**Hand-over after visit: blow-fed screwdriving modules**

The customer builds assembly machines for pump and gearbox makers, and wants a stationary module that receives screws blown through a hose, drives them and records the result. It comes in two versions, sharing as much as possible: one for M6 x 20 to 35 socket screws (ISO 4762), one for M6 x 10 to 25. They call off 300 of each a year. Their clients' fitters do the servicing, so spares must interchange.

**Performance**
- Up to 12 N m, at least 500 rpm; one screw of 15 turns every 5 s, two shifts.
- Torque (within 5 %) and angle recorded for every screw; screw arrival reported.
- Heads seat up to 12 mm below the nose. The nose enters pockets 35 mm across and 28 mm deep.
- If a screw jams high, the driver gives way by 12 mm with no more than 130 N on the part.
- If the air fails, nothing drops.

**Room and mass**
- Within 800 mm long, 75 mm wide and 240 mm deep, without mating cables and hoses.
- Under 5 kg each; the smallest lift axis carries no more.

**Given interfaces**
- Station: six M5 screws, two columns 24 mm apart, three rows at 90 mm pitch.
- Feed hose 14 mm outside, 11.5 mm bore.
- Air at 6 bar; 48 V motor supply and data through one M23 hybrid plug; 24 V sensors.
- Bits with 1/4 inch hexagon drive, ISO 1173 E 6.3, changed at the machine with hexagon keys and the driver left in place.

**Surroundings:** factory hall, 10 to 40 °C, some oil mist.

**Price:** premium. Uptime comes first, but they compare offers.

**Our means:** CNC turning and milling, grinding, sheet-metal work, welding and assembly in house. Outside we have casting, moulding, gear cutting, heat treatment, surface finishing, laser cutting, spring making and electronics.

---

**1. Loads that size the module**

- Tightening: 12 N m about the bit, reacted through the driver into the guide.
- Feed at 0.6 MPa with a 20 mm piston and 10 mm rod: 236 mm² x 0.6 = 141 N on the rod side, 314 x 0.6 = 188 N on the other.
- Jam in the nose: 141 N plus about 22 N of carriage weight, say 165 N down the bit's axis.

**2. Nose fixed, driver travelling, cylinder behind**

The nose stays still and the driver slides on a size 15 miniature rail.

- Cylinder above the driver: the cable plug ends at 674 mm, and 234 mm of rod and barrel makes 908. The limit is 800.
- Cylinder beside a driver centred on the base: half the base, half the driver and the cylinder's cap make 27 + 22.75 + 27 = 77 mm, before any gap. The limit is 75.
- Cylinder between driver and base, 57 mm behind the bit and 17.5 mm to one side: 64 mm wide. This is chosen.

The base is a 54 x 12 x 412 bar of 6061-T6. In steel it would add about 1.3 kg to an estimated 4 kg and break the mass limit. Two M5 x 60 screws tie base, end block and nose bracket together. At 5 kN each they keep the 16 mm high joint closed up to 10,000 x 16 / 6 = 27 N m; a jam gives 165 x 74 = 12 N m.

The 12 N m reaction rolls the carriage's guide block. Over a 15 mm rail that is 800 N a side, against about half of the block's 4.61 kN.

**3. A driver that gives way**

A regulator alone limits steady thrust, but it reacts slowly to a knock and can be set too high. So the piston rod is anchored in a second block on the same rail, and the barrel rides with the driver. A spring holds this anchor block down on a depth screw.

- Spring: 1.4 mm wire, 24 coils, 2.56 N/mm. Compressed 19.5 mm it gives 50 N; after 15 mm more, 88 N.
- With about 26 N of slide weight, the part feels 76 to 114 N while the float yields, whatever the air pressure. A sleeve stops the float at 15 mm; beyond that the cylinder's full force returns.
- The block stays seated while the cylinder pulls less than about 54 N (0.23 MPa x 236). Above that the depth switch no longer tells true depth, so the regulator is set below it.

The rod's foot sits in a T-slot with 0.5 mm of side float, so rail and cylinder need not be exactly parallel. A pilot check valve in the rear port holds the raised driver up when air fails. The 1 to 7 N return spring could not.

**4. Stroke**

In the short-screw head the feed arm lies across the bit's way up to 64 mm on the module's height scale. With a 100 mm stroke and the same reach, the retracted bit would stand at 64 too. The 125 mm stroke puts it at 89. At depth the bit passes the nose by 22 mm (long screws) and 16 mm (short).

**5. Spindle: 12 N m from a 38 mm motor**

- The frameless motor gives 0.55 N m peak and 0.2 lasting. One planetary stage of 5.2 would give 2.9 N m. Two give 27.04: 0.55 x 27.04 x 0.9 = 13.4 N m peak, 4.9 lasting.
- 600 rpm needs 16,200 at the motor, which is rated for 18,000.
- Module 0.5, teeth 15/24/63, three planets a stage. The output stage carries 12 / (3 x 0.00975) = 410 N on each planet pin, 205 N on each mesh.
- Two 6801 bearings carry the spindle.
- Motor current would include gear friction, so torque is measured at the ring gear. A thin stainless tube, 16 outside and 14.4 inside, holds the ring and carries the gauges. At 11.6 N m its shear stress is 42 MPa, enough strain to read and far from yield.
- The bit's 5 mm hexagon sees about 520 MPa in torsion, so it is hardened O1. The 6 mm shank winds up about 14° at 12 N m; the controller must subtract this from the angle.

**6. Two heads for two lengths of screw**

Both heads hang under the same bracket, with the feed at 30° to the bit. At 45° the short-screw version would use the whole 240 mm of depth.

- *Long screws:* a Y-shaped body. The 12 mm passage opens into the upright bore over 12 / sin 30° = 24 mm. An M6 x 20 is 26 mm overall and cannot turn over there; an M6 x 10, at 16 mm, could.
- *Short screws:* a bored arm swings in and carries the closed passage to the axis. The bit pushes it aside, and springs bring it back.
- *Jaws:* two sprung half funnels hold the screw. Pivots and springs sit above the pocket; below them the nose is 18.5 mm across, 30.5 mm at the jaws' open stops.

Faces that a blown screw strikes are hardened 42CrMo4. The feeder may blow only while the home switch is on, because the heads hold no second screw.

**7. Making, at 300 of each version a year**

- Frame, carriage and holders: milled aluminium, anodised. Castings would not repay tooling and would still need their faces machined. Driver plate, head block and arm holder are 7075-T6.
- Carriage plate: milled in one with the boss that its guide block sits on. This takes a blank 39 mm thick, where a plain plate needs 9, and more milling. A separate spacer block would have its dowel holes reamed together with the plate's, and the two could only be replaced as a pair.
- Suns and planets: hobbed 16MnCr5, case-hardened. Ring gear: broached 42CrMo4.
- Jaws: turned as whole funnels, then milled to the half.
- Housings, sleeves and torque tube: turned.
- Plates under and over the planets: laser-cut hard strip.
- Grip: moulded rubber.
- Bought: rail and guide blocks, cylinder, valves, switches, ring sensor, motor, bearings, pins, hose, connectors.

**8. Cables and air**

One hybrid cable carries motor power, 5 V and RS-485 data. Inside, motor and board leads have loops, so both are plugged before the rear housing closes. The gauge lead runs in a channel under the grip. Switch leads run up beside the barrel. The check valve's pilot hose branches off ahead of the regulator, so it has full pressure at any thrust setting.

**9. Assembly and service**

1. Screw the rail to the base; dowel and tie on end block and nose bracket.
2. Slide on the anchor block; fit float spring, sleeve and screw, then rod extension, spring rod and return spring.
3. Fit the guide sleeve, and the head block or arm holder.
4. Build carriage, cylinder and driver as one set, slide it on and screw the rod extension into the piston rod.
5. Insert the bit from below, then bush and body with its jaws.
6. On the short-screw head, fit the arm, its cover and its springs. On both, add feed pipe, hose, ring sensor and cable; set depth, pressure and speed; calibrate torque.

To change a bit, take out a cross screw, loosen a set screw, lower the body, push up the chuck sleeve and draw the bit down. This needs about 135 mm free below the nose. On the short-screw head two arm springs are unhooked first.

**10. Check against the brief**

- 12 N m: met, 13.4 available at 90 % efficiency.
- 500 rpm: met, 600.
- 5 s cycle: feed and return take 0.83 s at 300 mm/s and 15 turns take 1.5 s, leaving 2.7 s for blowing and tightening. To be tested with the feeder.
- Two shifts: 11,520 screws in 16 hours. The life of bit, gears, bearings and springs is still to be worked out.
- Torque within 5 %: to be tested. Rubbing between ring gear and housing is the main doubt; if it shows, their 0.05 mm clearance must grow.
- Angle: recorded by the rotor sensor; met once the controller subtracts the bit's 14°.
- Arrival: the ring sensor reports each screw as it passes in the hose; that it then reaches the jaws is to be tested.
- 12 mm below the nose: met, 13 at the worse head, where the bit reaches 16 and stands about 3 deep in the screw's socket.
- Pocket 35 x 28: met, 30.5 mm with jaws at their stops, and the shorter jaw widens only 32 mm up.
- Giving way: met at rest, 15 mm and 114 N. Impact at full feed speed would miss: the float does not cushion the carriage's own 2.2 kg, whose 0.1 J takes about 2 mm to stop within 130 N. A sprung bit or a slow last stretch must be added, then tested. The nose itself does not yield if a part stands too high; the customer must say what force the lift axis allows.
- Air failure: met by the check valve with the driver raised. Missed part-way down with the rear chamber vented: 22 N on 314 mm² squeezes the trapped air by up to 40 %, and the driver sinks. A rod lock must be added; slow creep through leakage is to be tested.
- Length: met, 709 mm, or 724 with the float raised. Width: met, 64. Depth: met, 215.
- Under 5 kg: 4.0 kg estimated, possibly 4.5; to be weighed.
- Screw lengths: to be tested. Dry jaws may let a screw tilt, so they must be kept oiled.
- Station (six M5, 24 x 90 mm), hose (14 x 11.5 mm), air (6 bar), M23 plug, 24 V sensors and bit drive (E 6.3): met.
- Bit change with keys: met, driver in place, if the customer confirms 135 mm free below the nose.
- Shared parts: met, only head parts, feed hose, float screw and link tube differ.
- Interchangeable spares: met. The carriage plate and its guide block's seat are one milled piece, so no two parts are reamed as a pair.
- Oil mist and 10 to 40 °C: to be tested.
- Price: not costed.

design.py (build123d, millimetres) builds the pieces and their assembly, and ends with product, the parts list, where each made piece names the folder of its shop programs. Part 1 of 3:

FILE: design.py
"""Blow-feed screwdriving modules, light size, 12 N m: one with the plain Y head, one with the swing-arm head.

In a module z runs up the bit, x from the bit to the base; heights count from the tip of the plain head.
The nose is fixed. The cylinder's rod is anchored in a sprung block, and its barrel travels with the driver.
"""

import math
from collections import namedtuple

from build123d import *


# ---- Frame
BASE_X, BASE_T, BASE_W, BASE_L, Z_BASE = 74, 12, 54, 412, 144
EDGE, LEAD, CORNER = 0.6, 0.3, 3.2  # broken edges of the blocks; lead-in of holes and shafts; inside corners of the heads
BACK_GROOVE_Y, BACK_GROOVE_W, BACK_GROOVE_DEEP = 19, 3, 2
MOUNT_Y, MOUNT_FIRST, MOUNT_PITCH, MOUNT_ROWS = 12, 120, 90, 3  # six M5 for the station
END_HOLE_X, END_HOLE_Y, SIDE_HOLE_X, SIDE_HOLES = 79.5, 18, 81, (102, 110)
END_X, END_T = 33, 16
TIE_Y, TIE_SINK, TIE_L = 9.5, 5.5, 60
BASE_DOWEL_Y, NOSE_DOWEL_Y, DOWEL_D, DOWEL_SLIP, DOWEL_L = 23.5, 15, 3, 3.05, 10
PIN_PRESS = 0.03  # holes for hardened pins that carry a moving part are reamed under size
END_SIDE_HOLES, RELIEF_D = (43, 49), 8
NOSE_FRONT, NOSE_W, NOSE_R = -18, 30, 4
NOSE_FLARE = ((24, 15), (28, 19), (28, 22), (31, 25))  # where the bracket widens to the end block
HEAD_DOWEL_X = -12.5
NUT_PLATE_X, NUT_PLATE_R, NUT_PLATE_WAIST, NUT_PLATE_T, NUT_PLATE_SEAT = (52.5, 64.5), 5.3, 7, 6, 6.5

# ---- Miniature profile rail, size 15
RAIL_Y, RAIL_GROOVE, RAIL_L, RAIL_PITCH, RAIL_HOLES = 4, 1, 390, 40, 10
RAIL_W, RAIL_H, RAIL_WAIST, RAIL_SINK = 15, 10, 12.6, 4.5
GUIDE_H, GUIDE_GAP, GUIDE_W, GUIDE_ACROSS = 16, 4, 32, 25
LONG_GUIDE, SHORT_GUIDE = (58.8, 43.4, 25), (42.1, 26.7, 20)  # length, steel length, screw pitch
RAIL_X = BASE_X + RAIL_GROOVE
GUIDE_X = RAIL_X - GUIDE_H
Z_END_TOP = Z_BASE + END_T

# ---- Anchor block and float
ANCHOR_X, ANCHOR_W, ANCHOR_H, Z_ANCHOR = 33, 44, 62.5, 177.5
ANCHOR_GUIDE, ANCHOR_SINK, ANCHOR_SIDE_HOLES, ANCHOR_SIDE_Z = 26.5, 9.5, (38, 52), 37
WING_X, WING_STEP_X, WING_T, WING_H, ROD_SEAT = 71, 65, 9.5, 45, 56.5
WING_HOLE, SIDE_SLOTS, SIDE_SLOT = (66.5, 37), ((57.5, 12), (62, 18.5)), (3, 6.5, 2)
SEAM_W, SEAM_DEEP, SEAM_PATH = 1.5, 1, ((62, 20), (62, 43), (65, 43))
T_NECK, T_HEAD, ROD_FLOAT, ROD_PLAY = (6, 4), (10, 4), 0.5, 0.1  # T-slot in which the rod finds its own line
DEPTH_X, DEPTH_L, PAD_D, PAD_T, PAD_SINK = 40, 25, 10, 2, 5
FLOAT_X, FLOAT_TRAVEL, FLOAT_FLOOR, FLOAT_BORE = NUT_PLATE_X[0], 15, 4, 10.5
FLOAT_SLEEVE, FLOAT_SLEEVE_BORE = [(6.8, 45.5), (10, 2)], 5.2  # its flange seats the spring, its end stops the float
SPRING_ROD_X, SPRING_ROD_Y, SPRING_ROD_D, SPRING_ROD_L, SPRING_ROD_IN = 42, -1.5, 6, 250, 18

# ---- Carriage
PLATE_FRONT, PLATE_W, PLATE_T, PLATE_CORNER, Z_PLATE = -23.5, 52, 16, 5, 346
CARRIAGE_X, CARRIAGE_T, CARRIAGE_W, CARRIAGE_L = 23, 9, 48, 122
CARRIAGE_GUIDE, CARRIAGE_SINK = 90, 4.5
JOINT_X, JOINT_SCREW_Y, JOINT_DOWEL_Y, JOINT_SINK = CARRIAGE_X + CARRIAGE_T / 2, 19, 12, 5
BOSS_H, BRACKET_T, BRACKET_R = 32, 13, 13.6
SHOULDER = (3, 3)  # the carriage plate's boss lies against the guide block's datum side
Z_SEAT = Z_PLATE + PLATE_T
Z_GUIDE = Z_SEAT + CARRIAGE_GUIDE
Z_BRACKET = Z_SEAT + CARRIAGE_L
Z_CYLINDER = Z_BRACKET + BRACKET_T

# ---- Air cylinder 20 x 125: M22 x 1.5 nose thread and G1/8 ports as ISO 6432
CYLINDER_X, CYLINDER_Y, CYLINDER_BORE, STROKE = 57, -17.5, 20, 125
CYLINDER_L, BARREL_D, CAP_D, FRONT_CAP, REAR_CAP, REAR_BOSS = 187, 24, 27, 38, 25, (21, 19)
CYLINDER_NOSE, ROD_D, ROD_OUT, ROD_THREAD, PISTON_Z, PISTON_L = (22, 23), 10, 28, 14, 30, 15
PORT_D, PORT_PITCH, PORT_FACE, PORT_Z = 9.73, 0.907, 12.5, (11.5, 175)
CAP_FLATS, CAP_FLAT_Z, BOSS_FLATS = (26, 7), (20, 179), 20
SWITCH_Z = [PISTON_Z + PISTON_L / 2 + at for at in (0, STROKE)]  # over the piston's magnet at each end
SWITCH, SWITCH_R, BAND, SWITCH_TURN = (4, 5, 22), CAP_D / 2 + 0.1, (1, 14), -78  # the switch reaches from its band over the cap
FITTING_OUT, ELBOW_TOP, THROTTLE_LEG, VALVE_D, VALVE_L, TUBE_IN = 8.5, 27, 50, 15.5, 38, 10
VALVE_AT, LINK_TUBE = (-PORT_FACE - FITTING_OUT, 0), (3, 4)  # the regulator stands on a steel tube in the front throttle
CLIP_WALL, CLIP_GAP = 1, 0.88
EXTENSION_L, EXTENSION_STUD, FLATS_AF, FLATS_Z = Z_CYLINDER - ROD_OUT - STROKE - Z_ANCHOR - ROD_SEAT - ROD_FLOAT, 12, 8, (7, 15)

# ---- Driver; turned pieces are lists of (diameter, length) or (diameter, end diameter, length) from below
SEAT_D, KEY, KEY_Z, GEAR_BORE = 28, (4, 10), 10, 36
Z_TUBE, Z_HOUSING, Z_GRIP, Z_REAR_RING = Z_PLATE - 4.5, Z_SEAT + 3, 380, 500.5
TUBE = [(27, 5.5), (SEAT_D - 0.03, 15), (41, 3), (GEAR_BORE - 0.03, 24), (16, 12.5)]  # inside the housing
TUBE_BORE = [(23.2, 4.5), (23, 3), (23.2, 2), (21.01, 32), (18, 2), (14.4, 25)]
TUBE_SPLINE, RETAINER, RETAINER_GROOVE = 6, (31, 35.4, 0.8), (1.5, 1)  # the ring gear's retaining ring; land and width of its groove
Z_RING_GEAR = Z_TUBE + sum(s[-1] for s in TUBE) + sum(RETAINER_GROOVE)
Z_GAUGE, NOSE_NUT, HOOK_TURN, BEARING_RING, RING_SLOT = 391.5, (34, 4.5), 60, (23, 18, 5), (2, 1)
Z_SPINDLE, Z_BEARINGS = 321, (351, 378)
SPINDLE = [(9.97, 19), (12.005, 16), (14.5, 22), (12.005, 5), (11.8, 27.5)]
BEARING_SPACER = (20.95, 18.5)  # between the outer rings, as long as the spindle's shoulder
SPINDLE_HEX, SOCKET_AF, SOCKET_HEX, SOCKET_L, CHIP_ROOM = (10, 7.8), 6.4, 10, 16, 7.5  # 1/4 inch hexagon socket, ISO 1173 F 6.3
BALL_D, BALL_Z, BALL_SEAT, SNAP_Z, SNAP_WIRE = 2.5, 6.5, 1.65, 4.1, 0.8
COLLAR = (15, 11)
SLEEVE_D, SLEEVE_L, Z_SLEEVE, CHUCK_TRAVEL = 14.5, 14, 322.5, 3.5
BALL_ROOM, LAND_D, LAND_TOP, SPRING_ROOM, CHUCK_RAMP = 11.6, 10.02, 7, 12.4, 20  # the ramp sits on the snap ring and pushes the ball home
RAMP_TOP = Z_SPINDLE + SNAP_Z - Z_SLEEVE + SNAP_WIRE / 2 / math.sin(math.radians(CHUCK_RAMP))
RAMP_L = (BALL_ROOM - LAND_D) / 2 / math.tan(math.radians(CHUCK_RAMP))
SLEEVE_BORE = [(BALL_ROOM, RAMP_TOP - RAMP_L), (BALL_ROOM, LAND_D, RAMP_L), (LAND_D, LAND_TOP - RAMP_TOP), (SPRING_ROOM, SLEEVE_L - LAND_TOP)]
BIT_D, BIT_L, BIT_TIP, BIT_AF, BIT_SHANK, BIT_GROOVE = 6, 234, (5, 6), 6.35, 21, (4.7, 9.5, 4)  # ISO 1173 E 6.3
BIT_BAR, BIT_CONES = 7.5, (0.5, 3)

MODULE, SUN_TEETH, PLANET_TEETH, SHIFT, BACKLASH, FACE = 0.5, 15, 24, 0.15, 0.04, 8  # gearing
RING_TEETH = SUN_TEETH + 2 * PLANET_TEETH
STAGE = 1 + RING_TEETH / SUN_TEETH
PLANET_R, PLANET_ANGLES = MODULE * (SUN_TEETH + PLANET_TEETH) / 2, (0, 120, 240)
CARRIER_D, CARRIER_T, PIN_D, NEEDLE_D, END_PLAY, RING_GEAR_D = 28, 8, 4, 8, 0.2, GEAR_BORE - 0.05
THRUST_T, THRUST_D, THRUST_BORE, TOOTH_LEAD = 0.5, 30, 11, 0.5  # hard strip under and over the planets; lead-in of the teeth
PLANET_Z = CARRIER_T + THRUST_T + END_PLAY
STAGE_L = PLANET_Z + FACE + END_PLAY + THRUST_T
Z_CARRIERS = [Z_SPINDLE + sum(s[-1] for s in SPINDLE) + k * STAGE_L for k in range(2)]
Z_FRONT_FLANGE = Z_CARRIERS[1] + STAGE_L
RING_GEAR_L = Z_FRONT_FLANGE - Z_RING_GEAR
PLANET_BORE, PIN_SEAT = NEEDLE_D - 0.02, PIN_D - PIN_PRESS  # N6 for the drawn cup; press fit for the pins
PILOT = (3, 6, 6)  # sintered bush for the second sun: bore, outside, length

MOTOR_D, STACK_L, STATOR_BORE, WINDING, ROTOR_D, Z_STACK = 38, 34, 20, (34, 4.5), 19.2, 464  # motor
Z_MOTOR_BEARINGS, Z_REAR_FLANGE = (453, 509), 509
Z_ROTOR_SHAFT = Z_CARRIERS[1] + PLANET_Z
ROTOR_SHAFT = [(6, Z_MOTOR_BEARINGS[0] - Z_ROTOR_SHAFT - FACE), (10.005, 5), (12.5, 6), (9.97, 45), (8.005, 5), (7.8, 18)]
MAGNET, MAGNET_HOLDER = (6, 2.5), [(4.02, 5), (7.8, 8)]  # brass keeps the magnet 5.5 from the steel and 1.75 under the sensor
HOLDER_SEAT = (4, 6)
FRONT_FLANGE_BORE = [(10, Z_MOTOR_BEARINGS[0] - Z_FRONT_FLANGE - 1), (15, 1), (18.99, 5), (WINDING[0] + 1.5, Z_STACK - Z_MOTOR_BEARINGS[0] - 5)]
HOUSING_D, HOUSING_L, HOUSING_FRONT_D = 42, 157.5, 41
Z_HOUSING_TOP = Z_HOUSING + HOUSING_L
CHANNEL_W, CHANNEL_DEEP, CHANNEL_Z, CHANNEL_WINDOW = 4, 1.2, (401, 508), 8  # way of the gauge lead, slit from the housing's front
FLANGE_SCREW_Z, FLANGE_SCREW_TURNS, FLANGE_SCREW_R = 517.5, (-60, 120), 20.2
FLAT_HEAD, FLAT_SINK, SHELL_SCREW_L = 6.72, 0.3, 8  # ISO 10642 M3; uneven turns let each housing on one way only
NOSE_SCREW_Z, NOSE_SCREW_TURNS, REAR_SCREW_Z, REAR_SCREW_TURNS = 385, (-96, 30, 150), 534.5, (-30, 60, 150)
GRIP_D, GRIP_BORE, PITS_ROUND, PIT_ROWS, PIT_W, PIT_DEEP = 45, 41, 28, 47, 1.8, 0.5
FRONT_RING_D, REAR_RING_D, REAR_D = 43.5, 45.5, 43.5
REAR_FLANGE = [(MOTOR_D - 0.03, Z_HOUSING_TOP - Z_REAR_FLANGE), (REAR_D, 7), (MOTOR_D - 0.03, 9)]
Z_REAR_HOUSING, Z_FLANGE_TOP = Z_HOUSING_TOP + 7, Z_REAR_FLANGE + sum(s[-1] for s in REAR_FLANGE)
REAR_HOUSING_L, LAMP_Z, LAMP_D, LIGHT_PIPE_L, WINDOW_L, CAP_THREAD, CAP_T = 50.5, 557, 4, 13, 2, 7.5, 6
Z_CAP = Z_REAR_HOUSING + REAR_HOUSING_L
SOCKET_IN, PLUG_IN, Z_PLUG = 8, 16, Z_CAP + CAP_T + 21
PLUG_BODY = [(17.9, 9), (19.9, PLUG_IN - 9), (30, 22), (30, 22.5, 13),
             *[step for k in range(4) for step in ((17.5 - k, 2.5), (22 - k, 21.3 - k, 4.5))], (18, 13, 4)]
LEAD_HOLE_R, LEAD_HOLE_D, MOTOR_PLUG = 14.5, 5, (12, 5.4, 7.5)
BOARD_D, BOARD_W, BOARD_T, BOARD_HOLE_X, BOARD_HOLE_D, SPACERS = 36, 23, 1.6, 13.5, 2.7, (5, 7)  # boards
ENCODER_PLUG, LINK_PLUG, GAUGE_PLUG, MAIN_PLUG, HEAT_PLUG = (4.5, 7), (4.5, 7.5), (-4.5, 7.5), (6.5, -7.2), (-6.5, -7.2)
PLUG_H, LAMP_AT = 2.9, (0, -9.7)
ENCODER_MOUTH = ENCODER_PLUG[1] + 2.6  # JST SH side-entry socket, open toward the board's edge
Z_BOARDS = (Z_FLANGE_TOP + SPACERS[0], Z_FLANGE_TOP + sum(SPACERS) + BOARD_T)

# ---- Heads, for M6 socket screws. Along the feed, a counts up from where it crosses the bit's axis and b across it
FEED_ANGLE, PASSAGE, BIT_WAY, DROP_BORE = 30, 11, 7, 11.5
BEND_BORE, ARM_MOUTH = 13, (12.5, 23)  # room for the screw's head to turn in the swing body, and in the arm as far up as this
Y_PASSAGE, Y_DROP_L = 12, 14  # room for the head of an M6 x 40 to tilt in the Y body
Y_PASSAGE_B = (Y_PASSAGE - PASSAGE) / 2  # the passage's floor is in line with the pipe's bore and the jaws' rim
GUIDE_SLEEVE, SHANK_WAY = [(14, 10), (12.6, 2), (15.97, 18), (24, 3)], 8  # the bit's hexagon passes through
BUSH_L, BUSH_PLAY = 7, 0.3  # the bush lies on the body's spigot and comes out with it
BLOCK_X, BLOCK_W, Z_BLOCK, BLOCK_NECK = (-17, 12), 29, 100, (1.2, 2.5)
SPIGOT_D, SPIGOT_L, SPIGOT_FLAT, SPIGOT_SCREW_Z, COTTER_Y, COTTER_Z = 12, 17, 5, 11, -6.6, 6.5
SPIGOT_R, FLAT_W, COTTER_NOTCH, COTTER_POCKET, SHORT_COTTER = (SPIGOT_D - 0.05) / 2, 5, (COTTER_Y + 1.55, 4), (3.5, 8, 3.5), 20
BODY_T, BODY_BACK, BRANCH_R, BRANCH_TOP, PIPE_PIN = 17, 12, 8, 56, (7, 7.3, 2.5)
LUG_X, LUG_Y, LUG_Z, LUG_EDGE = (5.2, 12), 17.5, (3, 11), 1
PIVOT_Y, PIVOT_Z, PIVOT_D, JAW_SPRING_Z, JAW_POCKET, JAW_OPEN, JAW_GAP = 13.75, 7, 3, 19, (7, 1.5, 5), 6, 0.1
JAW_NOSE_D, JAW_TIP, JAW_HEAD_D, JAW_HEAD, JAW_CONE, JAW_ROOT = 18.5, (11, 4.5, 3.5), 40, (23, 18, 3), 7, 2.2
JAW_TAIL, JAW_FUNNEL, JAW_MOUTH = (10.2, 10.5, 17, 26), (20.8, 15), (6.6, 6)  # tail: width, inner and outer face, height
JAW_SEAT, FLANK_AT, FLANK_RUN_OUT = 20, 0.7, 6  # half angle of the seat; where the flanks begin, in radii of the bore
JAW_SEAT_L = (PASSAGE - JAW_MOUTH[0]) / 2 / math.tan(math.radians(JAW_SEAT))
PIPE, PIPE_SOCKET, PIPE_GROOVE, HOSE_D, HOSE_BORE, HOSE_SEAT = [(13.47, 10.9), (16, 27)], 12, (15.4, 2, 1), 14, 11.5, 13.6
PIPE_FUNNEL = (PASSAGE, 12, 2)
BARB = [(HOSE_D, 5), (HOSE_SEAT, HOSE_D, 4), (HOSE_D, 3)]  # keeps the hose and leaves it the passage's bore
PIPE_SEAT, PIPE_NOTCH = (13.5, 11), 3
SENSOR_B, SENSOR_W, SENSOR_T, SENSOR_R, SENSOR_SCREWS = (-42, 10), 34, 20, 9, (-33, -24)
SENSOR_BORE, SENSOR_RIM, SENSOR_LID, SENSOR_LAMP = 15.1, 0.8, (0.6, 1), (4, -39.5, -7)  # lid: how deep it lies, and how thick it is
GROMMET_SEAT, GROMMET_L = (17, 7), 9
Z_HOLDER, HOLDER_X, SIDE_PLATE_T, HOLDER_A, HOLDER_FRONT = 94, (-20, 10), 3, (60, 74, 85), -17.5
ARM_PIVOT, ARM_PIN, ARM_R, ARM_SWING, SEAT_GAP, SLOPE_B, SWING_BODY_X = (67.5, -11.5), (4, 24), 57, 15, 0.5, 11, (-12.5, 8)
STRAP_A, STRAP_W, STRAP_T, STRAP_LEG, STRAP_SCREW_Y = 31, 10, 5, 2.5, 5.5
STRAP_EAR, EAR_HOLES, LEG_HOLE = (14.5, 3), (2, 12.3, 2.3), (2.5, -3.5)
ARM_POST, BODY_POST, POST_OUT, POST_STUDS = (STRAP_A, 6), (0, 88), 3.5, (5.5, 4)  # the body's studs end 1 short of the bit's way
SIDE_SCREWS, SIDE_DOWEL, PIPE_SCREW = ((-27, 120), (-13.5, 103), (5.5, 104)), (5.5, 98.5), (82, 3.5)

Spring = namedtuple("Spring", "wire outer coils free fitted")
LONG_SPRING = Spring(0.7, 10, 66, 220, Z_GUIDE - BOSS_H / 2 - Z_ANCHOR - ANCHOR_H)
FLOAT_SPRING = Spring(1.4, 10, 24, 80, FLOAT_SLEEVE[0][1] + FLOAT_TRAVEL)  # 50 N at rest, twice the slide's weight
CHUCK_SPRING = Spring(0.9, 12.1, 3, 13.5, 10.5)
JAW_SPRING = Spring(0.9, 6.5, 3.5, 11.5, 8.5)

# Each module is bolted to a station of its own. drop: how much lower its depth screw lets the slide stand
Module = namedtuple("Module", "name station drop jaw_top jaw_length crossing pipe_seat sensor hose_top regulator float_screw")
PLAIN = Module("plain", Location(), 0, 58, 58, 51, BRANCH_TOP, 152, 190, 57, 100)
SWING = Module("swing", Location((110, -165, 43), (2, 4, -9)), 14, 22, 42, 42, HOLDER_A[2], 158, 198, 53, 85)
MODULES = (PLAIN, SWING)

X, Y, Z = Vector(1, 0, 0), Vector(0, 1, 0), Vector(0, 0, 1)
UP = (Align.CENTER, Align.CENTER, Align.MIN)
PITCH = {2.5: 0.45, 3: 0.5, 4: 0.7, 5: 0.8, 6: 1, 8: 1.25}
CLEARANCE = {3: (3.4, 6), 4: (4.5, 7.5), 5: (5.5, 9.5)}  # hole and counterbore


# ---- Features that many pieces share
def polar(r, angle, z=0):
    return Vector(r * math.cos(math.radians(angle)), r * math.sin(math.radians(angle)), z)


def feed(a, b, crossing=0):
    """x and z of a place along the feed."""
    sin, cos = math.sin(math.radians(FEED_ANGLE)), math.cos(math.radians(FEED_ANGLE))
    return b * cos - a * sin, crossing + a * cos + b * sin


def at_y(xz, y=0):
    return Vector(xz[0], y, xz[1])


ALONG, ACROSS = at_y(feed(1, 0)), at_y(feed(0, 1))


def facing(spot, way):
    return Plane(Vector(spot), z_dir=way).location


def length(steps):
    return sum(s[-1] for s in steps)


def contour(steps, z):
    points = []
    for step in steps:
        points += [(step[0] / 2, z), (step[-2] / 2, z := z + step[-1])]
    return [p for k, p in enumerate(points) if k == 0 or math.dist(p, points[k - 1]) > 1e-6]


def section(outside, inside=(), z=0, edge=LEAD):
    """Half section of a turned piece, with its square outer corners chamfered."""
    outer = contour(outside, z)
    ring = outer + (contour(inside, z)[::-1] if inside else [(0, outer[-1][1]), (0, z)])
    ring = [Vector(*p) for k, p in enumerate(ring) if math.dist(p, ring[k - 1]) > 1e-6]
    points = []
    for before, here, after in zip(ring[-1:] + ring, ring, ring[1:] + ring[:1]):
        come, go = here - before, after - here
        cut = min(edge, 0.3 * come.length, 0.3 * go.length)
        square = here.X > 0 and cut > 0.14 and come.normalized().cross(go.normalized()).Z > 0.999
        points += [here - come.normalized() * cut, here + go.normalized() * cut] if square else [here]
    return Face(Wire.make_polygon([(p.X, 0, p.Y) for p in points]))


def turn(outside, inside=(), z=0, edge=LEAD):
    revolve(section(outside, inside, z, edge), Axis.Z)


def drill(spots, way, *steps, point=0, lead=0):
    """Stepped holes from the spots along way; a step is (diameter, depth), point the drill's angle in a blind hole."""
    with Locations(*[facing(s, way) for s in spots]):
        for d, depth in steps:
            Cylinder(d / 2, depth, align=UP, mode=Mode.SUBTRACT)
        if lead:
            Cone(steps[0][0] / 2 + lead, steps[0][0] / 2 - lead, 2 * lead, align=UP, mode=Mode.SUBTRACT)
        if point:
            with Locations((0, 0, depth)):
                Cone(d / 2, 0, d / 2 / math.tan(math.radians(point / 2)), align=UP, mode=Mode.SUBTRACT)


def tap(spots, way, d, depth):
    """Blind threads, drilled two pitches deeper."""
    drill(spots, way, (d, depth), (d - PITCH[d], depth + 2 * PITCH[d]), point=140)


def ream(spots, way, d, depth):
    """Blind dowel holes with a lead-in."""
    drill(spots, way, (d, depth), (d - 0.2, depth + 0.6), point=140, lead=LEAD)


def counterbore(spots, way, d, sink, depth):
    drill(spots, way, (CLEARANCE[d][1], sink), (CLEARANCE[d][0], depth))


def radial(r, angle, z):
    return facing(polar(r, angle, z), polar(1, angle))


def shell_holes(d, turns, z):
    """Countersunk holes round a tube, deep enough to hide the heads' rims."""
    for a in turns:
        drill([polar(d / 2, a, z)], -polar(1, a), (CLEARANCE[3][0], 5))
        with Locations(facing(polar(d / 2, a, z), -polar(1, a))):
            Cone(FLAT_HEAD / 2 + FLAT_SINK, 0, FLAT_HEAD / 2 + FLAT_SINK, align=UP, mode=Mode.SUBTRACT)


def shell_threads(d, shell, turns, z):
    """The threads for them in a spigot."""
    for a in turns:
        tap([polar(d / 2, a, z)], -polar(1, a), 3, round(SHELL_SCREW_L + FLAT_SINK - (shell - d) / 2 + 1, 1))


def block(xs, ys, zs, mode=Mode.ADD):
    with Locations((min(xs), min(ys), min(zs))):
        Box(*(abs(b - a) for a, b in (xs, ys, zs)), align=Align.MIN, mode=mode)


def break_edges(piece, axis, size=EDGE):
    """Chamfers the outlines of the two end faces along the axis."""
    ends = piece.faces().filter_by(axis).group_by(axis)
    chamfer([e for face in (*ends[0], *ends[-1]) for e in face.outer_wire().edges()], size)


def both(y):
    return -y, y


def guide_screws(x, z, pitch):
    return [Vector(x, RAIL_Y + dy, z + dz) for dz in both(pitch / 2) for dy in both(GUIDE_ACROSS / 2)]


def rail_screws(x, z):
    return [Vector(x, RAIL_Y, z + RAIL_L / 2 + (k - (RAIL_HOLES - 1) / 2) * RAIL_PITCH) for k in range(RAIL_HOLES)]


def flank(teeth, shift, thinner, root, tip, count):
    """Radius and half angle of an involute tooth, from root to tip."""
    pitch, involute = MODULE * teeth / 2, lambda t: math.tan(t) - t
    base = pitch * math.cos(math.radians(20))
    half = (MODULE * (math.pi / 2 + 2 * shift * math.tan(math.radians(20))) - thinner) / (2 * pitch) + involute(math.radians(20))
    low, high = pitch + MODULE * (shift - root), pitch + MODULE * (shift + tip)
    radii = [max(low, base) + (high - max(low, base)) * k / (count - 1) for k in range(count)]
    return [(low, math.degrees(half))] * (low < base) + [(r, math.degrees(half - involute(math.acos(base / r)))) for r in radii]


def tooth_points(teeth, shift, thinner=BACKLASH, root=1.25, tip=1.0, phase=0.0):
    side = flank(teeth, shift, thinner, root, tip, 3)
    return [[[polar(r, phase + 360 * k / teeth + way * half) for r, half in side[::-way]] for way in (-1, 1)] for k in range(teeth)]


def gear(teeth, shift, **form):
    """Outline of a spur gear with a tooth on +x, its flanks as arcs."""
    edges, points = [], tooth_points(teeth, shift, **form)
    for (rise, fall), (following, _) in zip(points, points[1:] + points[:1]):
        edges += [Edge.make_line(*rise[:2])] * (len(rise) > 3) + [Edge.make_three_point_arc(*rise[-3:]), Edge.make_line(rise[-1], fall[0])]
        edges += [Edge.make_three_point_arc(*fall[:3])] + [Edge.make_line(*fall[-2:])] * (len(fall) > 3) + [Edge.make_line(fall[-1], following[0])]
    return Face(Wire(edges))


def tip_diameter(teeth, shift):
    return MODULE * (teeth + 2 + 2 * shift)


def lead_teeth(teeth, shift, high):
    """Chamfers the teeth at both ends, so that they find their mesh."""
    revolve(section([(tip_diameter(teeth, shift) + 0.2, high)], edge=TOOTH_LEAD + 0.1), Axis.Z, mode=Mode.INTERSECT)


RING_FORM = dict(thinner=-BACKLASH / 2, root=0.85, tip=1.25, phase=180 / RING_TEETH)  # the room inside the ring gear
SPLINE_FORM = dict(thinner=BACKLASH + 0.01, root=1.2, tip=1.05)  # the first carrier's grip on the second sun


# ---- Frame
def make_base():
    back, half = BASE_X + BASE_T, BASE_W / 2
    with BuildPart() as base:
        block((BASE_X, back), both(half), (0, BASE_L))
        break_edges(base, Axis.X)
        block((BASE_X, RAIL_X), [RAIL_Y + y for y in both(RAIL_W / 2 + 0.03)], (END_T - 4, BASE_L), Mode.SUBTRACT)
        fillet(base.edges().filter_by(Axis.X).filter_by_position(Axis.Z, END_T - 5, END_T), 3.5)
        for y in both(BACK_GROOVE_Y):
            block((back - BACK_GROOVE_DEEP, back), [y + dy for dy in both(BACK_GROOVE_W / 2)], (0, BASE_L), Mode.SUBTRACT)
        with Locations((BASE_X, 0, 0)):  # relief beside the nut plate's pocket
            Cylinder(RELIEF_D / 2, RELIEF_D, mode=Mode.SUBTRACT)
        with Locations((BASE_X, 0, RELIEF_D / 2)):
            Sphere(RELIEF_D / 2, rotation=(0, 0, 180), mode=Mode.SUBTRACT)
        drill(rail_screws(RAIL_X, END_T), X, (3, BASE_T))
        counterbore([(back, y, END_T / 2) for y in both(TIE_Y)], -X, 5, TIE_SINK, BASE_T)
        ream([(BASE_X, y, END_T / 2) for y in both(BASE_DOWEL_Y)], X, DOWEL_D, DOWEL_L / 2)
        tap([(back, y, MOUNT_FIRST + k * MOUNT_PITCH) for y in both(MOUNT_Y) for k in range(MOUNT_ROWS)], -X, 5, 7.5)
        tap([(END_HOLE_X, y, 0) for y in both(END_HOLE_Y)], Z, 5, 10)
        tap([(SIDE_HOLE_X, -half, z) for z in SIDE_HOLES], Y, 4, 4)
    return base.part


def nut_plate_outline(play):
    with BuildSketch() as outline:
        with Locations(*[(x, 0) for x in NUT_PLATE_X]):
            Circle(NUT_PLATE_R + play)
        with Locations((sum(NUT_PLATE_X) / 2, 0)):
            Rectangle(NUT_PLATE_X[1] - NUT_PLATE_X[0], NUT_PLATE_WAIST + 2 * play)
        fillet(outline.vertices().filter_by_position(Axis.X, NUT_PLATE_X[0], NUT_PLATE_X[1]), 2.5 - play)
    return outline.sketch


def make_end_block():
    with BuildPart() as end:
        block((END_X, BASE_X), both(BASE_W / 2), (0, END_T))
        chamfer(end.edges().filter_by(Axis.Z).group_by(Axis.X)[0], 2)
        break_edges(end, Axis.Z)
        extrude(nut_plate_outline(0.2), NUT_PLATE_SEAT, mode=Mode.SUBTRACT)
        drill([(BASE_X + 0.8, 0, 0)], Z, (RELIEF_D, NUT_PLATE_SEAT))
        drill([(FLOAT_X, 0, END_T)], -Z, (CLEARANCE[5][0], END_T))
        drill([(DEPTH_X, 0, END_T)], -Z, (PAD_D + 1, PAD_SINK))
        drill([(BASE_X, y, END_T / 2) for y in both(TIE_Y)], -X, (CLEARANCE[5][0], BASE_X - END_X))
        ream([(BASE_X, y, END_T / 2) for y in both(BASE_DOWEL_Y)], -X, DOWEL_SLIP, DOWEL_L / 2 + 0.5)
        ream([(END_X, y, END_T / 2) for y in both(NOSE_DOWEL_Y)], X, DOWEL_SLIP, DOWEL_L / 2 + 0.5)
        tap([(x, -BASE_W / 2, END_T / 2) for x in END_SIDE_HOLES], Y, 3, 6)
    return end.part


def make_nose_bracket():
    side = [(NOSE_FRONT, NOSE_W / 2), *NOSE_FLARE, (END_X, NOSE_FLARE[-1][1])]
    with BuildPart() as bracket:
        with BuildSketch() as plan:
            Polygon(*[(x, -y) for x, y in side], *side[::-1], align=None)
            fillet(plan.vertices().group_by(Axis.X)[0], NOSE_R)
            fillet([v for v in plan.vertices() if (round(v.X), round(abs(v.Y))) in NOSE_FLARE[:2]], 3.5)
        extrude(amount=END_T)
        break_edges(bracket, Axis.Z)
        drill([(0, 0, END_T)], -Z, (16, END_T), lead=LEAD)
        tap([(END_X, y, END_T / 2) for y in both(TIE_Y)], -X, 5, 14)
        ream([(END_X, y, END_T / 2) for y in both(NOSE_DOWEL_Y)], -X, DOWEL_D, DOWEL_L / 2)
        ream([(HEAD_DOWEL_X, 0, 0)], Z, DOWEL_D, DOWEL_L / 2)
    return bracket.part


def make_nut_plate():
    with BuildPart() as plate:
        extrude(nut_plate_outline(0), NUT_PLATE_T)
        drill([(FLOAT_X, 0, 0)], Z, (5, NUT_PLATE_T))
    return plate.part


# ---- Anchor
def make_anchor_block():
    half, wing = ANCHOR_W / 2, WING_T - ANCHOR_W / 2
    with BuildPart() as anchor:
        block((ANCHOR_X, GUIDE_X), both(half), (0, ANCHOR_H))
        chamfer(anchor.faces().sort_by(Axis.X)[0].edges(), EDGE)
        block((GUIDE_X, WING_X), (-half, wing), (0, WING_H))
        block((GUIDE_X, WING_STEP_X), (-half, wing), (WING_H, ROD_SEAT))
        fillet(anchor.edges().filter_by(Axis.Y).filter_by_position(Axis.X, WING_STEP_X, WING_STEP_X).sort_by(Axis.Z)[0], 3.5)
        with BuildSketch(Plane.XY.offset(ROD_SEAT)):  # room for the rod extension
            with Locations((CYLINDER_X + ROD_D, CYLINDER_Y - ROD_D)):
                RectangleRounded(3 * ROD_D + 4 * ROD_FLOAT, 3 * ROD_D + 4 * ROD_FLOAT, 3.5)
        extrude(amount=ANCHOR_H, mode=Mode.SUBTRACT)
        for (wide, high), top in ((T_NECK, ROD_SEAT), (T_HEAD, ROD_SEAT - T_NECK[1])):
            with BuildSketch(Plane.XY.offset(top)):
                SlotCenterPoint((CYLINDER_X, -half), (CYLINDER_X, CYLINDER_Y), wide)
            extrude(amount=-high, mode=Mode.SUBTRACT)
        with BuildSketch(Plane.XZ.offset(half)):  # seam beside the wing
            for start, end in zip(SEAM_PATH, SEAM_PATH[1:]):
                SlotCenterPoint((Vector(start) + Vector(end)) / 2, end, SEAM_W)
        extrude(amount=-SEAM_DEEP, mode=Mode.SUBTRACT)
        with BuildSketch(Plane.XZ.offset(half)):
            with Locations(*SIDE_SLOTS):
                SlotOverall(SIDE_SLOT[1], SIDE_SLOT[0], rotation=90)
        extrude(amount=-SIDE_SLOT[2], mode=Mode.SUBTRACT)
        counterbore(guide_screws(ANCHOR_X, ANCHOR_GUIDE, LONG_GUIDE[2]), X, 3, ANCHOR_SINK, GUIDE_X - ANCHOR_X)
        drill([(FLOAT_X, 0, ANCHOR_H)], -Z, (FLOAT_BORE, ANCHOR_H - FLOAT_FLOOR), (CLEARANCE[5][0], ANCHOR_H))
        ream([(SPRING_ROD_X, SPRING_ROD_Y, ANCHOR_H)], -Z, SPRING_ROD_D, SPRING_ROD_IN)
        drill([(ANCHOR_X, SPRING_ROD_Y, ANCHOR_H - SPRING_ROD_IN + 4)], X, (3, SPRING_ROD_X - ANCHOR_X))
        tap([(DEPTH_X, 0, 0)], Z, 5, DEPTH_L - 1)
        tap([(x, -half, ANCHOR_SIDE_Z) for x in ANCHOR_SIDE_HOLES] + [at_y(WING_HOLE, -half)], Y, 3, 6)
    return anchor.part


STUD = [(4.6, 2), (6, EXTENSION_STUD - 2)]
ROD_FOOT = [(T_HEAD[0] - 2 * ROD_FLOAT, T_HEAD[1] - ROD_PLAY), (T_NECK[0] - 2 * ROD_FLOAT, T_NECK[1] + ROD_PLAY + ROD_FLOAT)]


def make_rod_extension():
    with BuildPart() as rod:
        turn([*ROD_FOOT, (ROD_D, EXTENSION_L), *STUD], z=-length(ROD_FOOT))
        for way in both(1):  # spanner flats
            block((way * FLATS_AF / 2, way * ROD_D), both(ROD_D), FLATS_Z, Mode.SUBTRACT)
    return rod.part


def make_spring_rod():
    with BuildPart() as rod:
        turn([(SPRING_ROD_D, SPRING_ROD_L)], edge=0.5)
    return rod.part


def coil(spring):
    with BuildPart() as room:
        turn([(spring.outer, spring.fitted)], [(spring.outer - 2 * spring.wire, spring.fitted)], edge=0)
    return room.part


def make_long_spring():
    return coil(LONG_SPRING)


def make_float_spring():
    return coil(FLOAT_SPRING)


def make_float_sleeve():
    with BuildPart() as sleeve:
        turn(FLOAT_SLEEVE, [(FLOAT_SLEEVE_BORE, length(FLOAT_SLEEVE))], edge=0.15)
    return sleeve.part


# ---- Carriage
def joint_screws(z):
    return [Vector(JOINT_X, y, z) for y in both(JOINT_SCREW_Y)]


def joint_dowels(z):
    return [Vector(JOINT_X, y, z) for y in both(JOINT_DOWEL_Y)]


def make_carriage_plate():
    back, (near, datum) = CARRIAGE_X + CARRIAGE_T, [RAIL_Y + y for y in both(GUIDE_W / 2)]
    low, high = [CARRIAGE_GUIDE + z for z in both(BOSS_H / 2)]
    with BuildPart() as plate:
        block((CARRIAGE_X, back), both(CARRIAGE_W / 2), (0, CARRIAGE_L))
        break_edges(plate, Axis.X)
        block((back, GUIDE_X + SHOULDER[0]), (near, datum + SHOULDER[1]), (low, high))  # boss for the guide block
        chamfer(plate.faces().sort_by(Axis.X)[-1].edges(), LEAD)
        block((GUIDE_X, BASE_X), (near, datum), (0, CARRIAGE_L), Mode.SUBTRACT)
        counterbore(guide_screws(CARRIAGE_X, CARRIAGE_GUIDE, SHORT_GUIDE[2]), X, 3, CARRIAGE_SINK, GUIDE_X - CARRIAGE_X)
        drill([(SPRING_ROD_X, SPRING_ROD_Y, high)], -Z, (8, BOSS_H - 8), (6.5, BOSS_H), lead=LEAD)
        for z, way in ((0, Z), (CARRIAGE_L, -Z)):
            tap(joint_screws(z), way, 4, 13)
            ream(joint_dowels(z), way, DOWEL_D, DOWEL_L / 2)
    return plate.part


def make_driver_plate():
    with BuildPart() as plate:
        block((PLATE_FRONT, CARRIAGE_X + CARRIAGE_T), both(PLATE_W / 2), (0, PLATE_T))
        chamfer(plate.edges().filter_by(Axis.Z).group_by(Axis.X)[0], PLATE_CORNER)
        chamfer(plate.edges().filter_by(Axis.Z).group_by(Axis.X)[-1], 1)
        break_edges(plate, Axis.Z)
        drill([(0, 0, PLATE_T)], -Z, (SEAT_D, PLATE_T), lead=LEAD)
        with BuildSketch(Plane.XY.offset(PLATE_T)):  # keyway
            with Locations((SEAT_D / 2, 0)):
                SlotCenterToCenter(KEY[0], KEY[0])
        extrude(amount=-KEY[1] - 2, mode=Mode.SUBTRACT)
        counterbore(joint_screws(0), Z, 4, JOINT_SINK, PLATE_T)
        ream(joint_dowels(PLATE_T), -Z, DOWEL_SLIP, DOWEL_L / 2 + 0.5)
    return plate.part


def make_cylinder_bracket():
    back, half = CARRIAGE_X + CARRIAGE_T, CARRIAGE_W / 2
    eye = [Vector(CYLINDER_X, CYLINDER_Y) + polar(BRACKET_R / math.cos(math.pi / 8), 22.5 + 45 * k) for k in range(-3, 3)]
    with BuildPart() as bracket:
        with BuildSketch() as plan:
            Polygon((CARRIAGE_X, -half), (eye[0].X - (-half - eye[0].Y), -half), *[(p.X, p.Y) for p in eye], (back, half), (CARRIAGE_X, half),
                    align=None)
            fillet([v for v in plan.vertices() if abs(v.Y + half) < 0.01 and v.X > back], 6)
            fillet(plan.vertices().sort_by_distance(eye[-1])[0], 6)
        extrude(amount=BRACKET_T)
        break_edges(bracket, Axis.Z, LEAD)
        drill([(CYLINDER_X, CYLINDER_Y, BRACKET_T)], -Z, (CYLINDER_NOSE[0] + 0.2, BRACKET_T), lead=LEAD)
        drill([(SPRING_ROD_X, SPRING_ROD_Y, BRACKET_T)], -Z, (SPRING_ROD_D + 2, BRACKET_T))
        counterbore(joint_screws(BRACKET_T), -Z, 4, JOINT_SINK, BRACKET_T)
        ream(joint_dowels(0), Z, DOWEL_SLIP, DOWEL_L / 2 + 0.5)
    return bracket.part


# ---- Driver: nose and spindle
def make_torque_tube():
    """Nose, bearing housing and gauged tube in one; its spline holds the ring gear. 17-4PH as 420"""
    tip, (land, groove) = tip_diameter(RING_TEETH, -SHIFT), RETAINER_GROOVE
    with BuildPart() as tube:
        turn([*TUBE, (tip, land + groove + TUBE_SPLINE)], TUBE_BORE)
        revolve(section([(HOUSING_D, groove)], [(RETAINER[0], groove)], length(TUBE) + land, 0), Axis.Z, mode=Mode.SUBTRACT)
        with BuildSketch(Plane.XY.offset(length(TUBE))):
            Circle(HOUSING_D / 2)
            add(gear(RING_TEETH, -SHIFT, thinner=0.01, phase=RING_FORM["phase"]), mode=Mode.SUBTRACT)
        extrude(amount=land + groove + TUBE_SPLINE, mode=Mode.SUBTRACT)
        with BuildSketch(Plane.YZ.offset(SEAT_D / 2 - KEY[0] / 2)):
            with Locations((0, Z_PLATE + KEY_Z - Z_TUBE)):
                SlotOverall(KEY[1], KEY[0], rotation=90)
        extrude(amount=KEY[0], mode=Mode.SUBTRACT)
        shell_threads(TUBE[-2][0], HOUSING_D, NOSE_SCREW_TURNS, NOSE_SCREW_Z - Z_TUBE)
    return tube.part


def make_nose_nut():
    d, high = NOSE_NUT
    with BuildPart() as nut:
        turn([(d, high)], [(TUBE[0][0], high)], edge=EDGE)
        drill([polar(d / 2, HOOK_TURN, high / 2)], -polar(1, HOOK_TURN), (2.5, 1.5), point=118)  # for a hook spanner
    return nut.part


def make_bearing_ring():
    d, bore, high = BEARING_RING
    with BuildPart() as ring:
        turn([(d, high - 1.5), (20.8, 1.5)], [(bore, high)])
        for way in both(1):  # spanner slots
            block((way * bore / 3, way * d), both(RING_SLOT[0] / 2), (0, RING_SLOT[1]), Mode.SUBTRACT)
    return ring.part


def make_spindle():
    af, high = SPINDLE_HEX
    top = length(SPINDLE)
    with BuildPart() as spindle:
        turn([(SPINDLE[0][0], SNAP_Z - SNAP_WIRE / 2), (9.2, SNAP_WIRE), (SPINDLE[0][0], SPINDLE[0][1] - SNAP_Z - SNAP_WIRE / 2), *SPINDLE[1:]])
        with BuildSketch(Plane.XY.offset(top)):
            RegularPolygon((af + 0.03) / 2, 6, major_radius=False)
        extrude(amount=high)
        revolve(section([(COLLAR[0], top + high - (COLLAR[0] - af) / 2), (COLLAR[0], af - 0.4, (COLLAR[0] - af) / 2)], edge=0), Axis.Z,
                mode=Mode.INTERSECT)  # lead-in of the hexagon
        drill([(0, 0, top + high)], -Z, (PILOT[1], PILOT[2]), (PILOT[0] + 1, PILOT[2] + 1), point=140, lead=LEAD)
        with BuildSketch():
            RegularPolygon(SOCKET_AF / 2, 6, major_radius=False)
        extrude(amount=SOCKET_HEX, mode=Mode.SUBTRACT)
        drill([(0, 0, SOCKET_HEX)], Z, (CHIP_ROOM, SOCKET_L - SOCKET_HEX))
        drill([(0, SPINDLE[0][0] / 2, BALL_Z)], -Y, (BALL_D + 0.1, BALL_SEAT), (BALL_D - 0.1, SOCKET_AF / 2))  # a lip keeps the ball
    return spindle.part


def make_bearing_spacer():
    with BuildPart() as spacer:
        turn([(BEARING_SPACER[0], SPINDLE[2][1])], [(BEARING_SPACER[1], SPINDLE[2][1])], edge=0.2)
    return spacer.part


def make_spindle_collar():
    with BuildPart() as collar:
        turn([COLLAR], [(11.98, COLLAR[1])])
    return collar.part


def make_chuck_sleeve():
    with BuildPart() as sleeve:
        turn([(SLEEVE_D, SLEEVE_L)], SLEEVE_BORE)
    return sleeve.part


def make_chuck_spring():
    return coil(CHUCK_SPRING)


def make_bit():
    groove, back, wide = BIT_GROOVE
    tip, flank = BIT_TIP[0] / math.cos(math.pi / 6), (BIT_BAR - groove) / 2
    with BuildPart() as bit:
        turn([(tip - 1, tip, 0.5), (tip, BIT_TIP[1] - 0.5), (tip, BIT_D, BIT_CONES[0]), (BIT_D, BIT_L - BIT_TIP[1] - BIT_SHANK - sum(BIT_CONES)),
              (BIT_D, BIT_BAR, BIT_CONES[1]),
              (BIT_BAR, BIT_SHANK - back - wide / 2), (BIT_BAR, groove, flank), (groove, wide - 2 * flank), (groove, BIT_BAR, flank),
              (BIT_BAR, back - wide / 2)], edge=0.5)
        for af, z, high in ((BIT_TIP[0] - 0.03, 0, BIT_TIP[1]), (BIT_AF, BIT_L / 2, BIT_L)):
            with BuildSketch(Plane.XY.offset(z)):
                Circle(BIT_BAR)
                RegularPolygon(af / 2, 6, major_radius=False, mode=Mode.SUBTRACT)
            extrude(amount=high, mode=Mode.SUBTRACT)
    return bit.part


# ---- Driver: gearing, packed with 3 g of synthetic gear grease NLGI 2. Pins and second sun are pressed flush on the press's table
def carrier_disc():
    turn([(CARRIER_D, CARRIER_T)])
    drill([polar(PLANET_R, a, CARRIER_T) for a in PLANET_ANGLES], -Z, (PIN_SEAT, CARRIER_T), lead=LEAD)


def make_output_carrier():
    with BuildPart() as carrier:
        carrier_disc()
        with BuildSketch():
            RegularPolygon(SPINDLE_HEX[0] / 2, 6, major_radius=False)
        extrude(amount=CARRIER_T, mode=Mode.SUBTRACT)
    return carrier.part


def make_first_carrier():
    with BuildPart() as carrier:
        carrier_disc()
        extrude(gear(SUN_TEETH, SHIFT, **SPLINE_FORM), CARRIER_T, dir=Z, mode=Mode.SUBTRACT)
    return carrier.part


def make_thrust_plate():
    with BuildPart() as plate:
        with BuildSketch():
            Circle(CARRIER_D / 2)
            Circle(THRUST_BORE / 2, mode=Mode.SUBTRACT)
            with Locations(*[polar(PLANET_R, a) for a in PLANET_ANGLES]):
                Circle(PIN_D / 2 + 0.1, mode=Mode.SUBTRACT)
        extrude(amount=THRUST_T)
    return plate.part


def make_thrust_washer():
    with BuildPart() as washer:
        with BuildSketch():
            Circle(THRUST_D / 2)
            Circle(THRUST_BORE / 2, mode=Mode.SUBTRACT)
        extrude(amount=THRUST_T)
    return washer.part


SUN_L = FACE + END_PLAY + THRUST_T + CARRIER_T + END_PLAY
SUN_FOOT = [(PILOT[0] - 0.02, PILOT[2]), (PILOT[1] - 0.4, THRUST_T + END_PLAY)]


def make_second_sun():
    with BuildPart() as sun:
        extrude(gear(SUN_TEETH, SHIFT), SUN_L, dir=Z)
        lead_teeth(SUN_TEETH, SHIFT, SUN_L)
        turn(SUN_FOOT, z=-length(SUN_FOOT))
    return sun.part


def make_planet():
    with BuildPart() as planet:
        extrude(gear(PLANET_TEETH, -SHIFT), FACE, dir=Z)
        lead_teeth(PLANET_TEETH, -SHIFT, FACE)
        drill([(0, 0, FACE)], -Z, (PLANET_BORE, FACE), lead=LEAD)
    return planet.part


def make_ring_gear():
    with BuildPart() as ring:
        turn([(RING_GEAR_D, RING_GEAR_L)], [(MODULE * (RING_TEETH - 2 * SHIFT - 2), RING_GEAR_L)], edge=TOOTH_LEAD)
        extrude(gear(RING_TEETH, -SHIFT, **RING_FORM), RING_GEAR_L, dir=Z, mode=Mode.SUBTRACT)
    return ring.part


# ---- Driver: motor and housing
def make_front_flange():
    with BuildPart() as flange:
        turn([(MOTOR_D - 0.03, Z_STACK - Z_FRONT_FLANGE)], FRONT_FLANGE_BORE)
    return flange.part

def make_rotor_shaft():
    top = FACE + length(ROTOR_SHAFT)
    with BuildPart() as shaft:
        extrude(gear(SUN_TEETH, SHIFT), FACE, dir=Z)
        lead_teeth(SUN_TEETH, SHIFT, FACE)
        turn([(ROTOR_SHAFT[0][0], 1), *ROTOR_SHAFT], z=FACE - 1)
        ream([(0, 0, top)], -Z, *HOLDER_SEAT)
    return shaft.part


def make_magnet_holder():
    with BuildPart() as holder:
        turn(MAGNET_HOLDER, z=-MAGNET_HOLDER[0][1])
        drill([(0, 0, MAGNET_HOLDER[1][1])], -Z, (MAGNET[0] + 0.05, MAGNET[1]))
    return holder.part


def make_rear_flange():
    top = length(REAR_FLANGE)
    with BuildPart() as flange:
        turn(REAR_FLANGE, [(16.02, 5.9), (12.5, 3.1), (19, top - 9)])
        drill([(0, y, top) for y in both(LEAD_HOLE_R)], -Z, (LEAD_HOLE_D, top))
        tap([(x, 0, top) for x in both(BOARD_HOLE_X)], -Z, 2.5, 7)
        for a in FLANGE_SCREW_TURNS:
            tap([polar(MOTOR_D / 2, a, FLANGE_SCREW_Z - Z_REAR_FLANGE)], -polar(1, a), 2.5, 5.5)
        shell_threads(REAR_FLANGE[-1][0], REAR_D, REAR_SCREW_TURNS, REAR_SCREW_Z - Z_REAR_FLANGE)
    return flange.part


HOUSING = [(HOUSING_FRONT_D, Z_GRIP - Z_HOUSING), (HOUSING_D, Z_HOUSING_TOP - Z_GRIP)]
HOUSING_BORE = [(GEAR_BORE, Z_FRONT_FLANGE - Z_HOUSING), (MOTOR_D, Z_HOUSING_TOP - Z_FRONT_FLANGE)]
LEAD_WAY = [(Z_HOUSING - CHANNEL_W, CHANNEL_Z[0], 4), (CHANNEL_Z[0] - CHANNEL_W, CHANNEL_Z[1], CHANNEL_DEEP),
            (CHANNEL_Z[1] - CHANNEL_WINDOW, CHANNEL_Z[1], 4)]  # slit, channel and window: from, to, depth


def make_driver_housing():
    r = HOUSING_D / 2
    with BuildPart() as housing:
        turn(HOUSING, HOUSING_BORE)
        for low, high, deep in LEAD_WAY:
            with BuildSketch(Plane.XZ.offset(-r)):
                with Locations((0, (low + high) / 2 - Z_HOUSING)):
                    SlotOverall(high - low, CHANNEL_W, rotation=90)
            extrude(amount=deep, mode=Mode.SUBTRACT)
        shell_holes(HOUSING_D, NOSE_SCREW_TURNS, NOSE_SCREW_Z - Z_HOUSING)
        for a in FLANGE_SCREW_TURNS:
            drill([polar(r, a, FLANGE_SCREW_Z - Z_HOUSING)], -polar(1, a), (5, r - FLANGE_SCREW_R), (2.7, 4))
    return housing.part


def make_grip():
    r, high = GRIP_D / 2, Z_REAR_RING - Z_GRIP
    rise = math.pi * GRIP_D / PITS_ROUND / 2
    with BuildPart() as pit:
        with Locations(Plane((r + 0.1, 0, 0), Y + Z, Z - Y)):  # a pyramid that points at the axis
            Wedge(PIT_W, PIT_DEEP + 0.1, PIT_W, *[PIT_W / 2] * 4, align=(Align.CENTER, Align.MIN, Align.CENTER))
    hole = polar(r, NOSE_SCREW_TURNS[0], NOSE_SCREW_Z - Z_GRIP)
    pattern = [(360 / PITS_ROUND * (k + row % 2 / 2), high / 2 + (row - PIT_ROWS // 2) * rise) for row in range(1, PIT_ROWS) for k in range(PITS_ROUND)]
    with BuildPart() as grip:
        turn([(GRIP_D, high)], [(GRIP_BORE, high)], edge=0)  # stretched over the housing
        drill([hole], -polar(1, NOSE_SCREW_TURNS[0]), (3.2, 4))
        with Locations(*[Location((0, 0, z), (0, 0, a)) for a, z in pattern if (polar(r, a, z) - hole).length > 3.2]):
            add(pit.part, mode=Mode.SUBTRACT)
    return grip.part


FRONT_RING_L = Z_GRIP - Z_SEAT - 0.3


def make_front_ring():
    with BuildPart() as ring:
        turn([(FRONT_RING_D, FRONT_RING_L)], [(HOUSING_FRONT_D + 0.05, FRONT_RING_L)])
    return ring.part


def make_rear_ring():
    high = Z_HOUSING_TOP - Z_REAR_RING - 0.1
    with BuildPart() as ring:
        turn([(REAR_RING_D, high)], [(HOUSING_D + 0.05, high)], edge=0.5)
        for a in FLANGE_SCREW_TURNS:
            drill([polar(REAR_RING_D / 2, a, FLANGE_SCREW_Z - Z_REAR_RING)], -polar(1, a), (4.7, 4))
    return ring.part


REAR_BORE = [(MOTOR_D, 10), (38.9, REAR_HOUSING_L - 18.5), (40, 6.5), (40.1, 2)]


def make_rear_housing():
    with BuildPart() as housing:
        turn([(REAR_D, REAR_HOUSING_L)], REAR_BORE, edge=0.5)
        for way in (X, Y):
            drill([Z * (LAMP_Z - Z_REAR_HOUSING) - way * REAR_D / 2], way, (LAMP_D, 4))
        shell_holes(REAR_D, REAR_SCREW_TURNS, REAR_SCREW_Z - Z_REAR_HOUSING)
    return housing.part


def make_rear_cap():
    with BuildPart() as cap:
        turn([(40, CAP_THREAD - 2), (38.5, 2), (REAR_D, 3), (REAR_D, 36, CAP_T - 3)], [(34, CAP_THREAD), (20, CAP_T)], z=-CAP_THREAD)
    return cap.part


def round_board():
    with BuildPart() as board:
        with BuildSketch():
            Circle(BOARD_D / 2)
            Rectangle(BOARD_D, BOARD_W, mode=Mode.INTERSECT)
            with Locations(*[(x, 0) for x in both(BOARD_HOLE_X)]):
                Circle(BOARD_HOLE_D / 2, mode=Mode.SUBTRACT)
        extrude(amount=BOARD_T)
    return board.part


def make_encoder_board():
    return round_board()


def make_amplifier_board():
    return round_board()


# ---- Heads
def make_guide_sleeve():
    top = length(GUIDE_SLEEVE)
    with BuildPart() as sleeve:
        turn(GUIDE_SLEEVE, [(SHANK_WAY, top)], edge=0.5)
        drill([(0, y, top) for y in both(9.5)], -Z, (2.5, 2), point=140)  # for a pin spanner
    return sleeve.part


def make_guide_bush():
    with BuildPart() as bush:
        turn([(SPIGOT_D - 0.04, BUSH_L)], [(BIT_D + 0.1, BUSH_L)], edge=0.5)
    return bush.part


def head_bores(high, back):
    """Seats of the guide sleeve above and of bush and spigot below, with dowel and set screw."""
    drill([(0, 0, high)], -Z, (16, 3), (14, 15), (13, 17.5), (SHANK_WAY, high), lead=LEAD)
    drill([(0, 0, 0)], Z, (SPIGOT_D, SPIGOT_L + BUSH_L + BUSH_PLAY), lead=LEAD)
    ream([(HEAD_DOWEL_X, 0, high)], -Z, DOWEL_SLIP, DOWEL_L / 2 + 0.5)
    drill([(back, 0, SPIGOT_SCREW_Z)], -X, (4, back))


def make_head_block():
    high, (inset, neck) = Z_BASE - Z_BLOCK, BLOCK_NECK
    with BuildPart() as head:
        block(BLOCK_X, both(BLOCK_W / 2), (0, high - neck))
        chamfer(head.edges().filter_by(Axis.Z), 1)
        block((BLOCK_X[0] + inset, BLOCK_X[1] - inset), both(BLOCK_W / 2 - inset), (high - neck, high))
        head_bores(high, BLOCK_X[1])
        with BuildSketch(Plane.YZ.offset(BLOCK_X[0])):  # pocket of the cotter screw
            with Locations((COTTER_Y + COTTER_POCKET[0], COTTER_Z)):
                RectangleRounded(BLOCK_W / 2, COTTER_POCKET[1], 2.2, align=(Align.MAX, Align.CENTER))
        extrude(amount=COTTER_POCKET[2], mode=Mode.SUBTRACT)
        drill([(BLOCK_X[0], COTTER_Y, COTTER_Z)], X, (CLEARANCE[3][0], -BLOCK_X[0] + 4), (3, BLOCK_X[1] - BLOCK_X[0]))
    return head.part


def jaw_mount(body, top, side):
    """What both bodies have: lugs and spring pockets for the jaws at z = 0, the bit's way, and a spigot with the cotter's notch on one side."""
    for xs in (LUG_X, [-x for x in LUG_X]):
        block(xs, both(LUG_Y), [z - JAW_GAP for z in LUG_Z])
    break_edges(body, Axis.Y, LUG_EDGE)
    with Locations((0, 0, top)):
        Cylinder(SPIGOT_R, SPIGOT_L - 0.5, align=UP)
    with Locations((0, 0, top + SPIGOT_L - 0.5)):
        Cone(SPIGOT_R, SPIGOT_R - 0.5, 0.5, align=UP)
    block((SPIGOT_FLAT, SPIGOT_D), both(SPIGOT_D), [top + SPIGOT_SCREW_Z + z for z in both(FLAT_W / 2)], Mode.SUBTRACT)
    block(both(SPIGOT_D), (side * SPIGOT_D, -side * COTTER_NOTCH[0]), [top + COTTER_Z + z for z in both(COTTER_NOTCH[1] / 2)], Mode.SUBTRACT)
    drill([(-LUG_X[1], y, PIVOT_Z - JAW_GAP) for y in both(PIVOT_Y)], X, (PIVOT_D - PIN_PRESS, 2 * LUG_X[1]))
    for way in both(1):
        drill([(0, way * BODY_T / 2, JAW_SPRING_Z - JAW_GAP)], Y * -way, JAW_POCKET[:2])
    drill([(0, 0, 0)], Z, (BIT_WAY, top + SPIGOT_L))


Y_BODY_Z, SWING_BODY_Z = PLAIN.jaw_top + JAW_GAP, SWING.jaw_top + JAW_GAP


def on_feed_at(z, b, crossing):
    """x and z where the line b of the feed reaches the height z."""
    return feed((z - feed(0, b, crossing)[1]) / ALONG.Z, b, crossing)


def make_y_body():
    top, crossing, half = Z_BLOCK - Y_BODY_Z, PLAIN.crossing - Y_BODY_Z, BODY_T / 2
    mouth = at_y(feed(BRANCH_TOP, 0, crossing))
    with BuildPart() as body:
        with BuildSketch(Plane.XZ) as side:
            Polygon((BODY_BACK, 0), (BODY_BACK, top), on_feed_at(top, half, crossing), feed(BRANCH_TOP, half, crossing),
                    feed(BRANCH_TOP, -half, crossing), on_feed_at(0, -half, crossing), align=None)
            fillet(side.vertices().sort_by_distance((*on_feed_at(top, half, crossing), 0))[0], CORNER)
        extrude(amount=half, both=True)
        with BuildSketch(Plane(mouth, ACROSS, ALONG)):  # the branch is round on its outer side
            Rectangle(BODY_T, 2 * BODY_T, align=(Align.MAX, Align.CENTER))
            with Locations((half, 0)):
                RectangleRounded(2 * BODY_T, BODY_T, BRANCH_R, mode=Mode.SUBTRACT)
        extrude(amount=-BRANCH_TOP, mode=Mode.SUBTRACT)
        block((-LUG_X[1], 0), both(half), (0, LUG_Z[1] - JAW_GAP))
        jaw_mount(body, top, -1)
        drill([mouth], -ALONG, PIPE_SEAT, lead=LEAD)
        drill([mouth + ACROSS * Y_PASSAGE_B], -ALONG, (Y_PASSAGE, BRANCH_TOP))
        drill([(0, 0, 0)], Z, (DROP_BORE, Y_DROP_L), point=140)
        drill([at_y(feed(BRANCH_TOP - PIPE_PIN[0], PIPE_PIN[1], crossing), -half)], Y, (PIPE_PIN[2], BODY_T))
    return body.part


def make_feed_pipe():
    with BuildPart() as pipe:
        turn(PIPE, [(PASSAGE, length(PIPE) - PIPE_SOCKET - PIPE_FUNNEL[2]), PIPE_FUNNEL, *BARB], z=-PIPE[0][1])
        revolve(section([(2 * HOSE_D, PIPE_GROOVE[2])], [PIPE_GROOVE[::2]], PIPE_GROOVE[1], 0), Axis.Z, mode=Mode.SUBTRACT)
        notch = [z - PIPE_PIN[0] for z in both(PIPE_NOTCH / 2)]  # for the pin
        block((PIPE_PIN[1] - PIPE_PIN[2] / 2, HOSE_D), both(HOSE_D), notch, Mode.SUBTRACT)
    return pipe.part
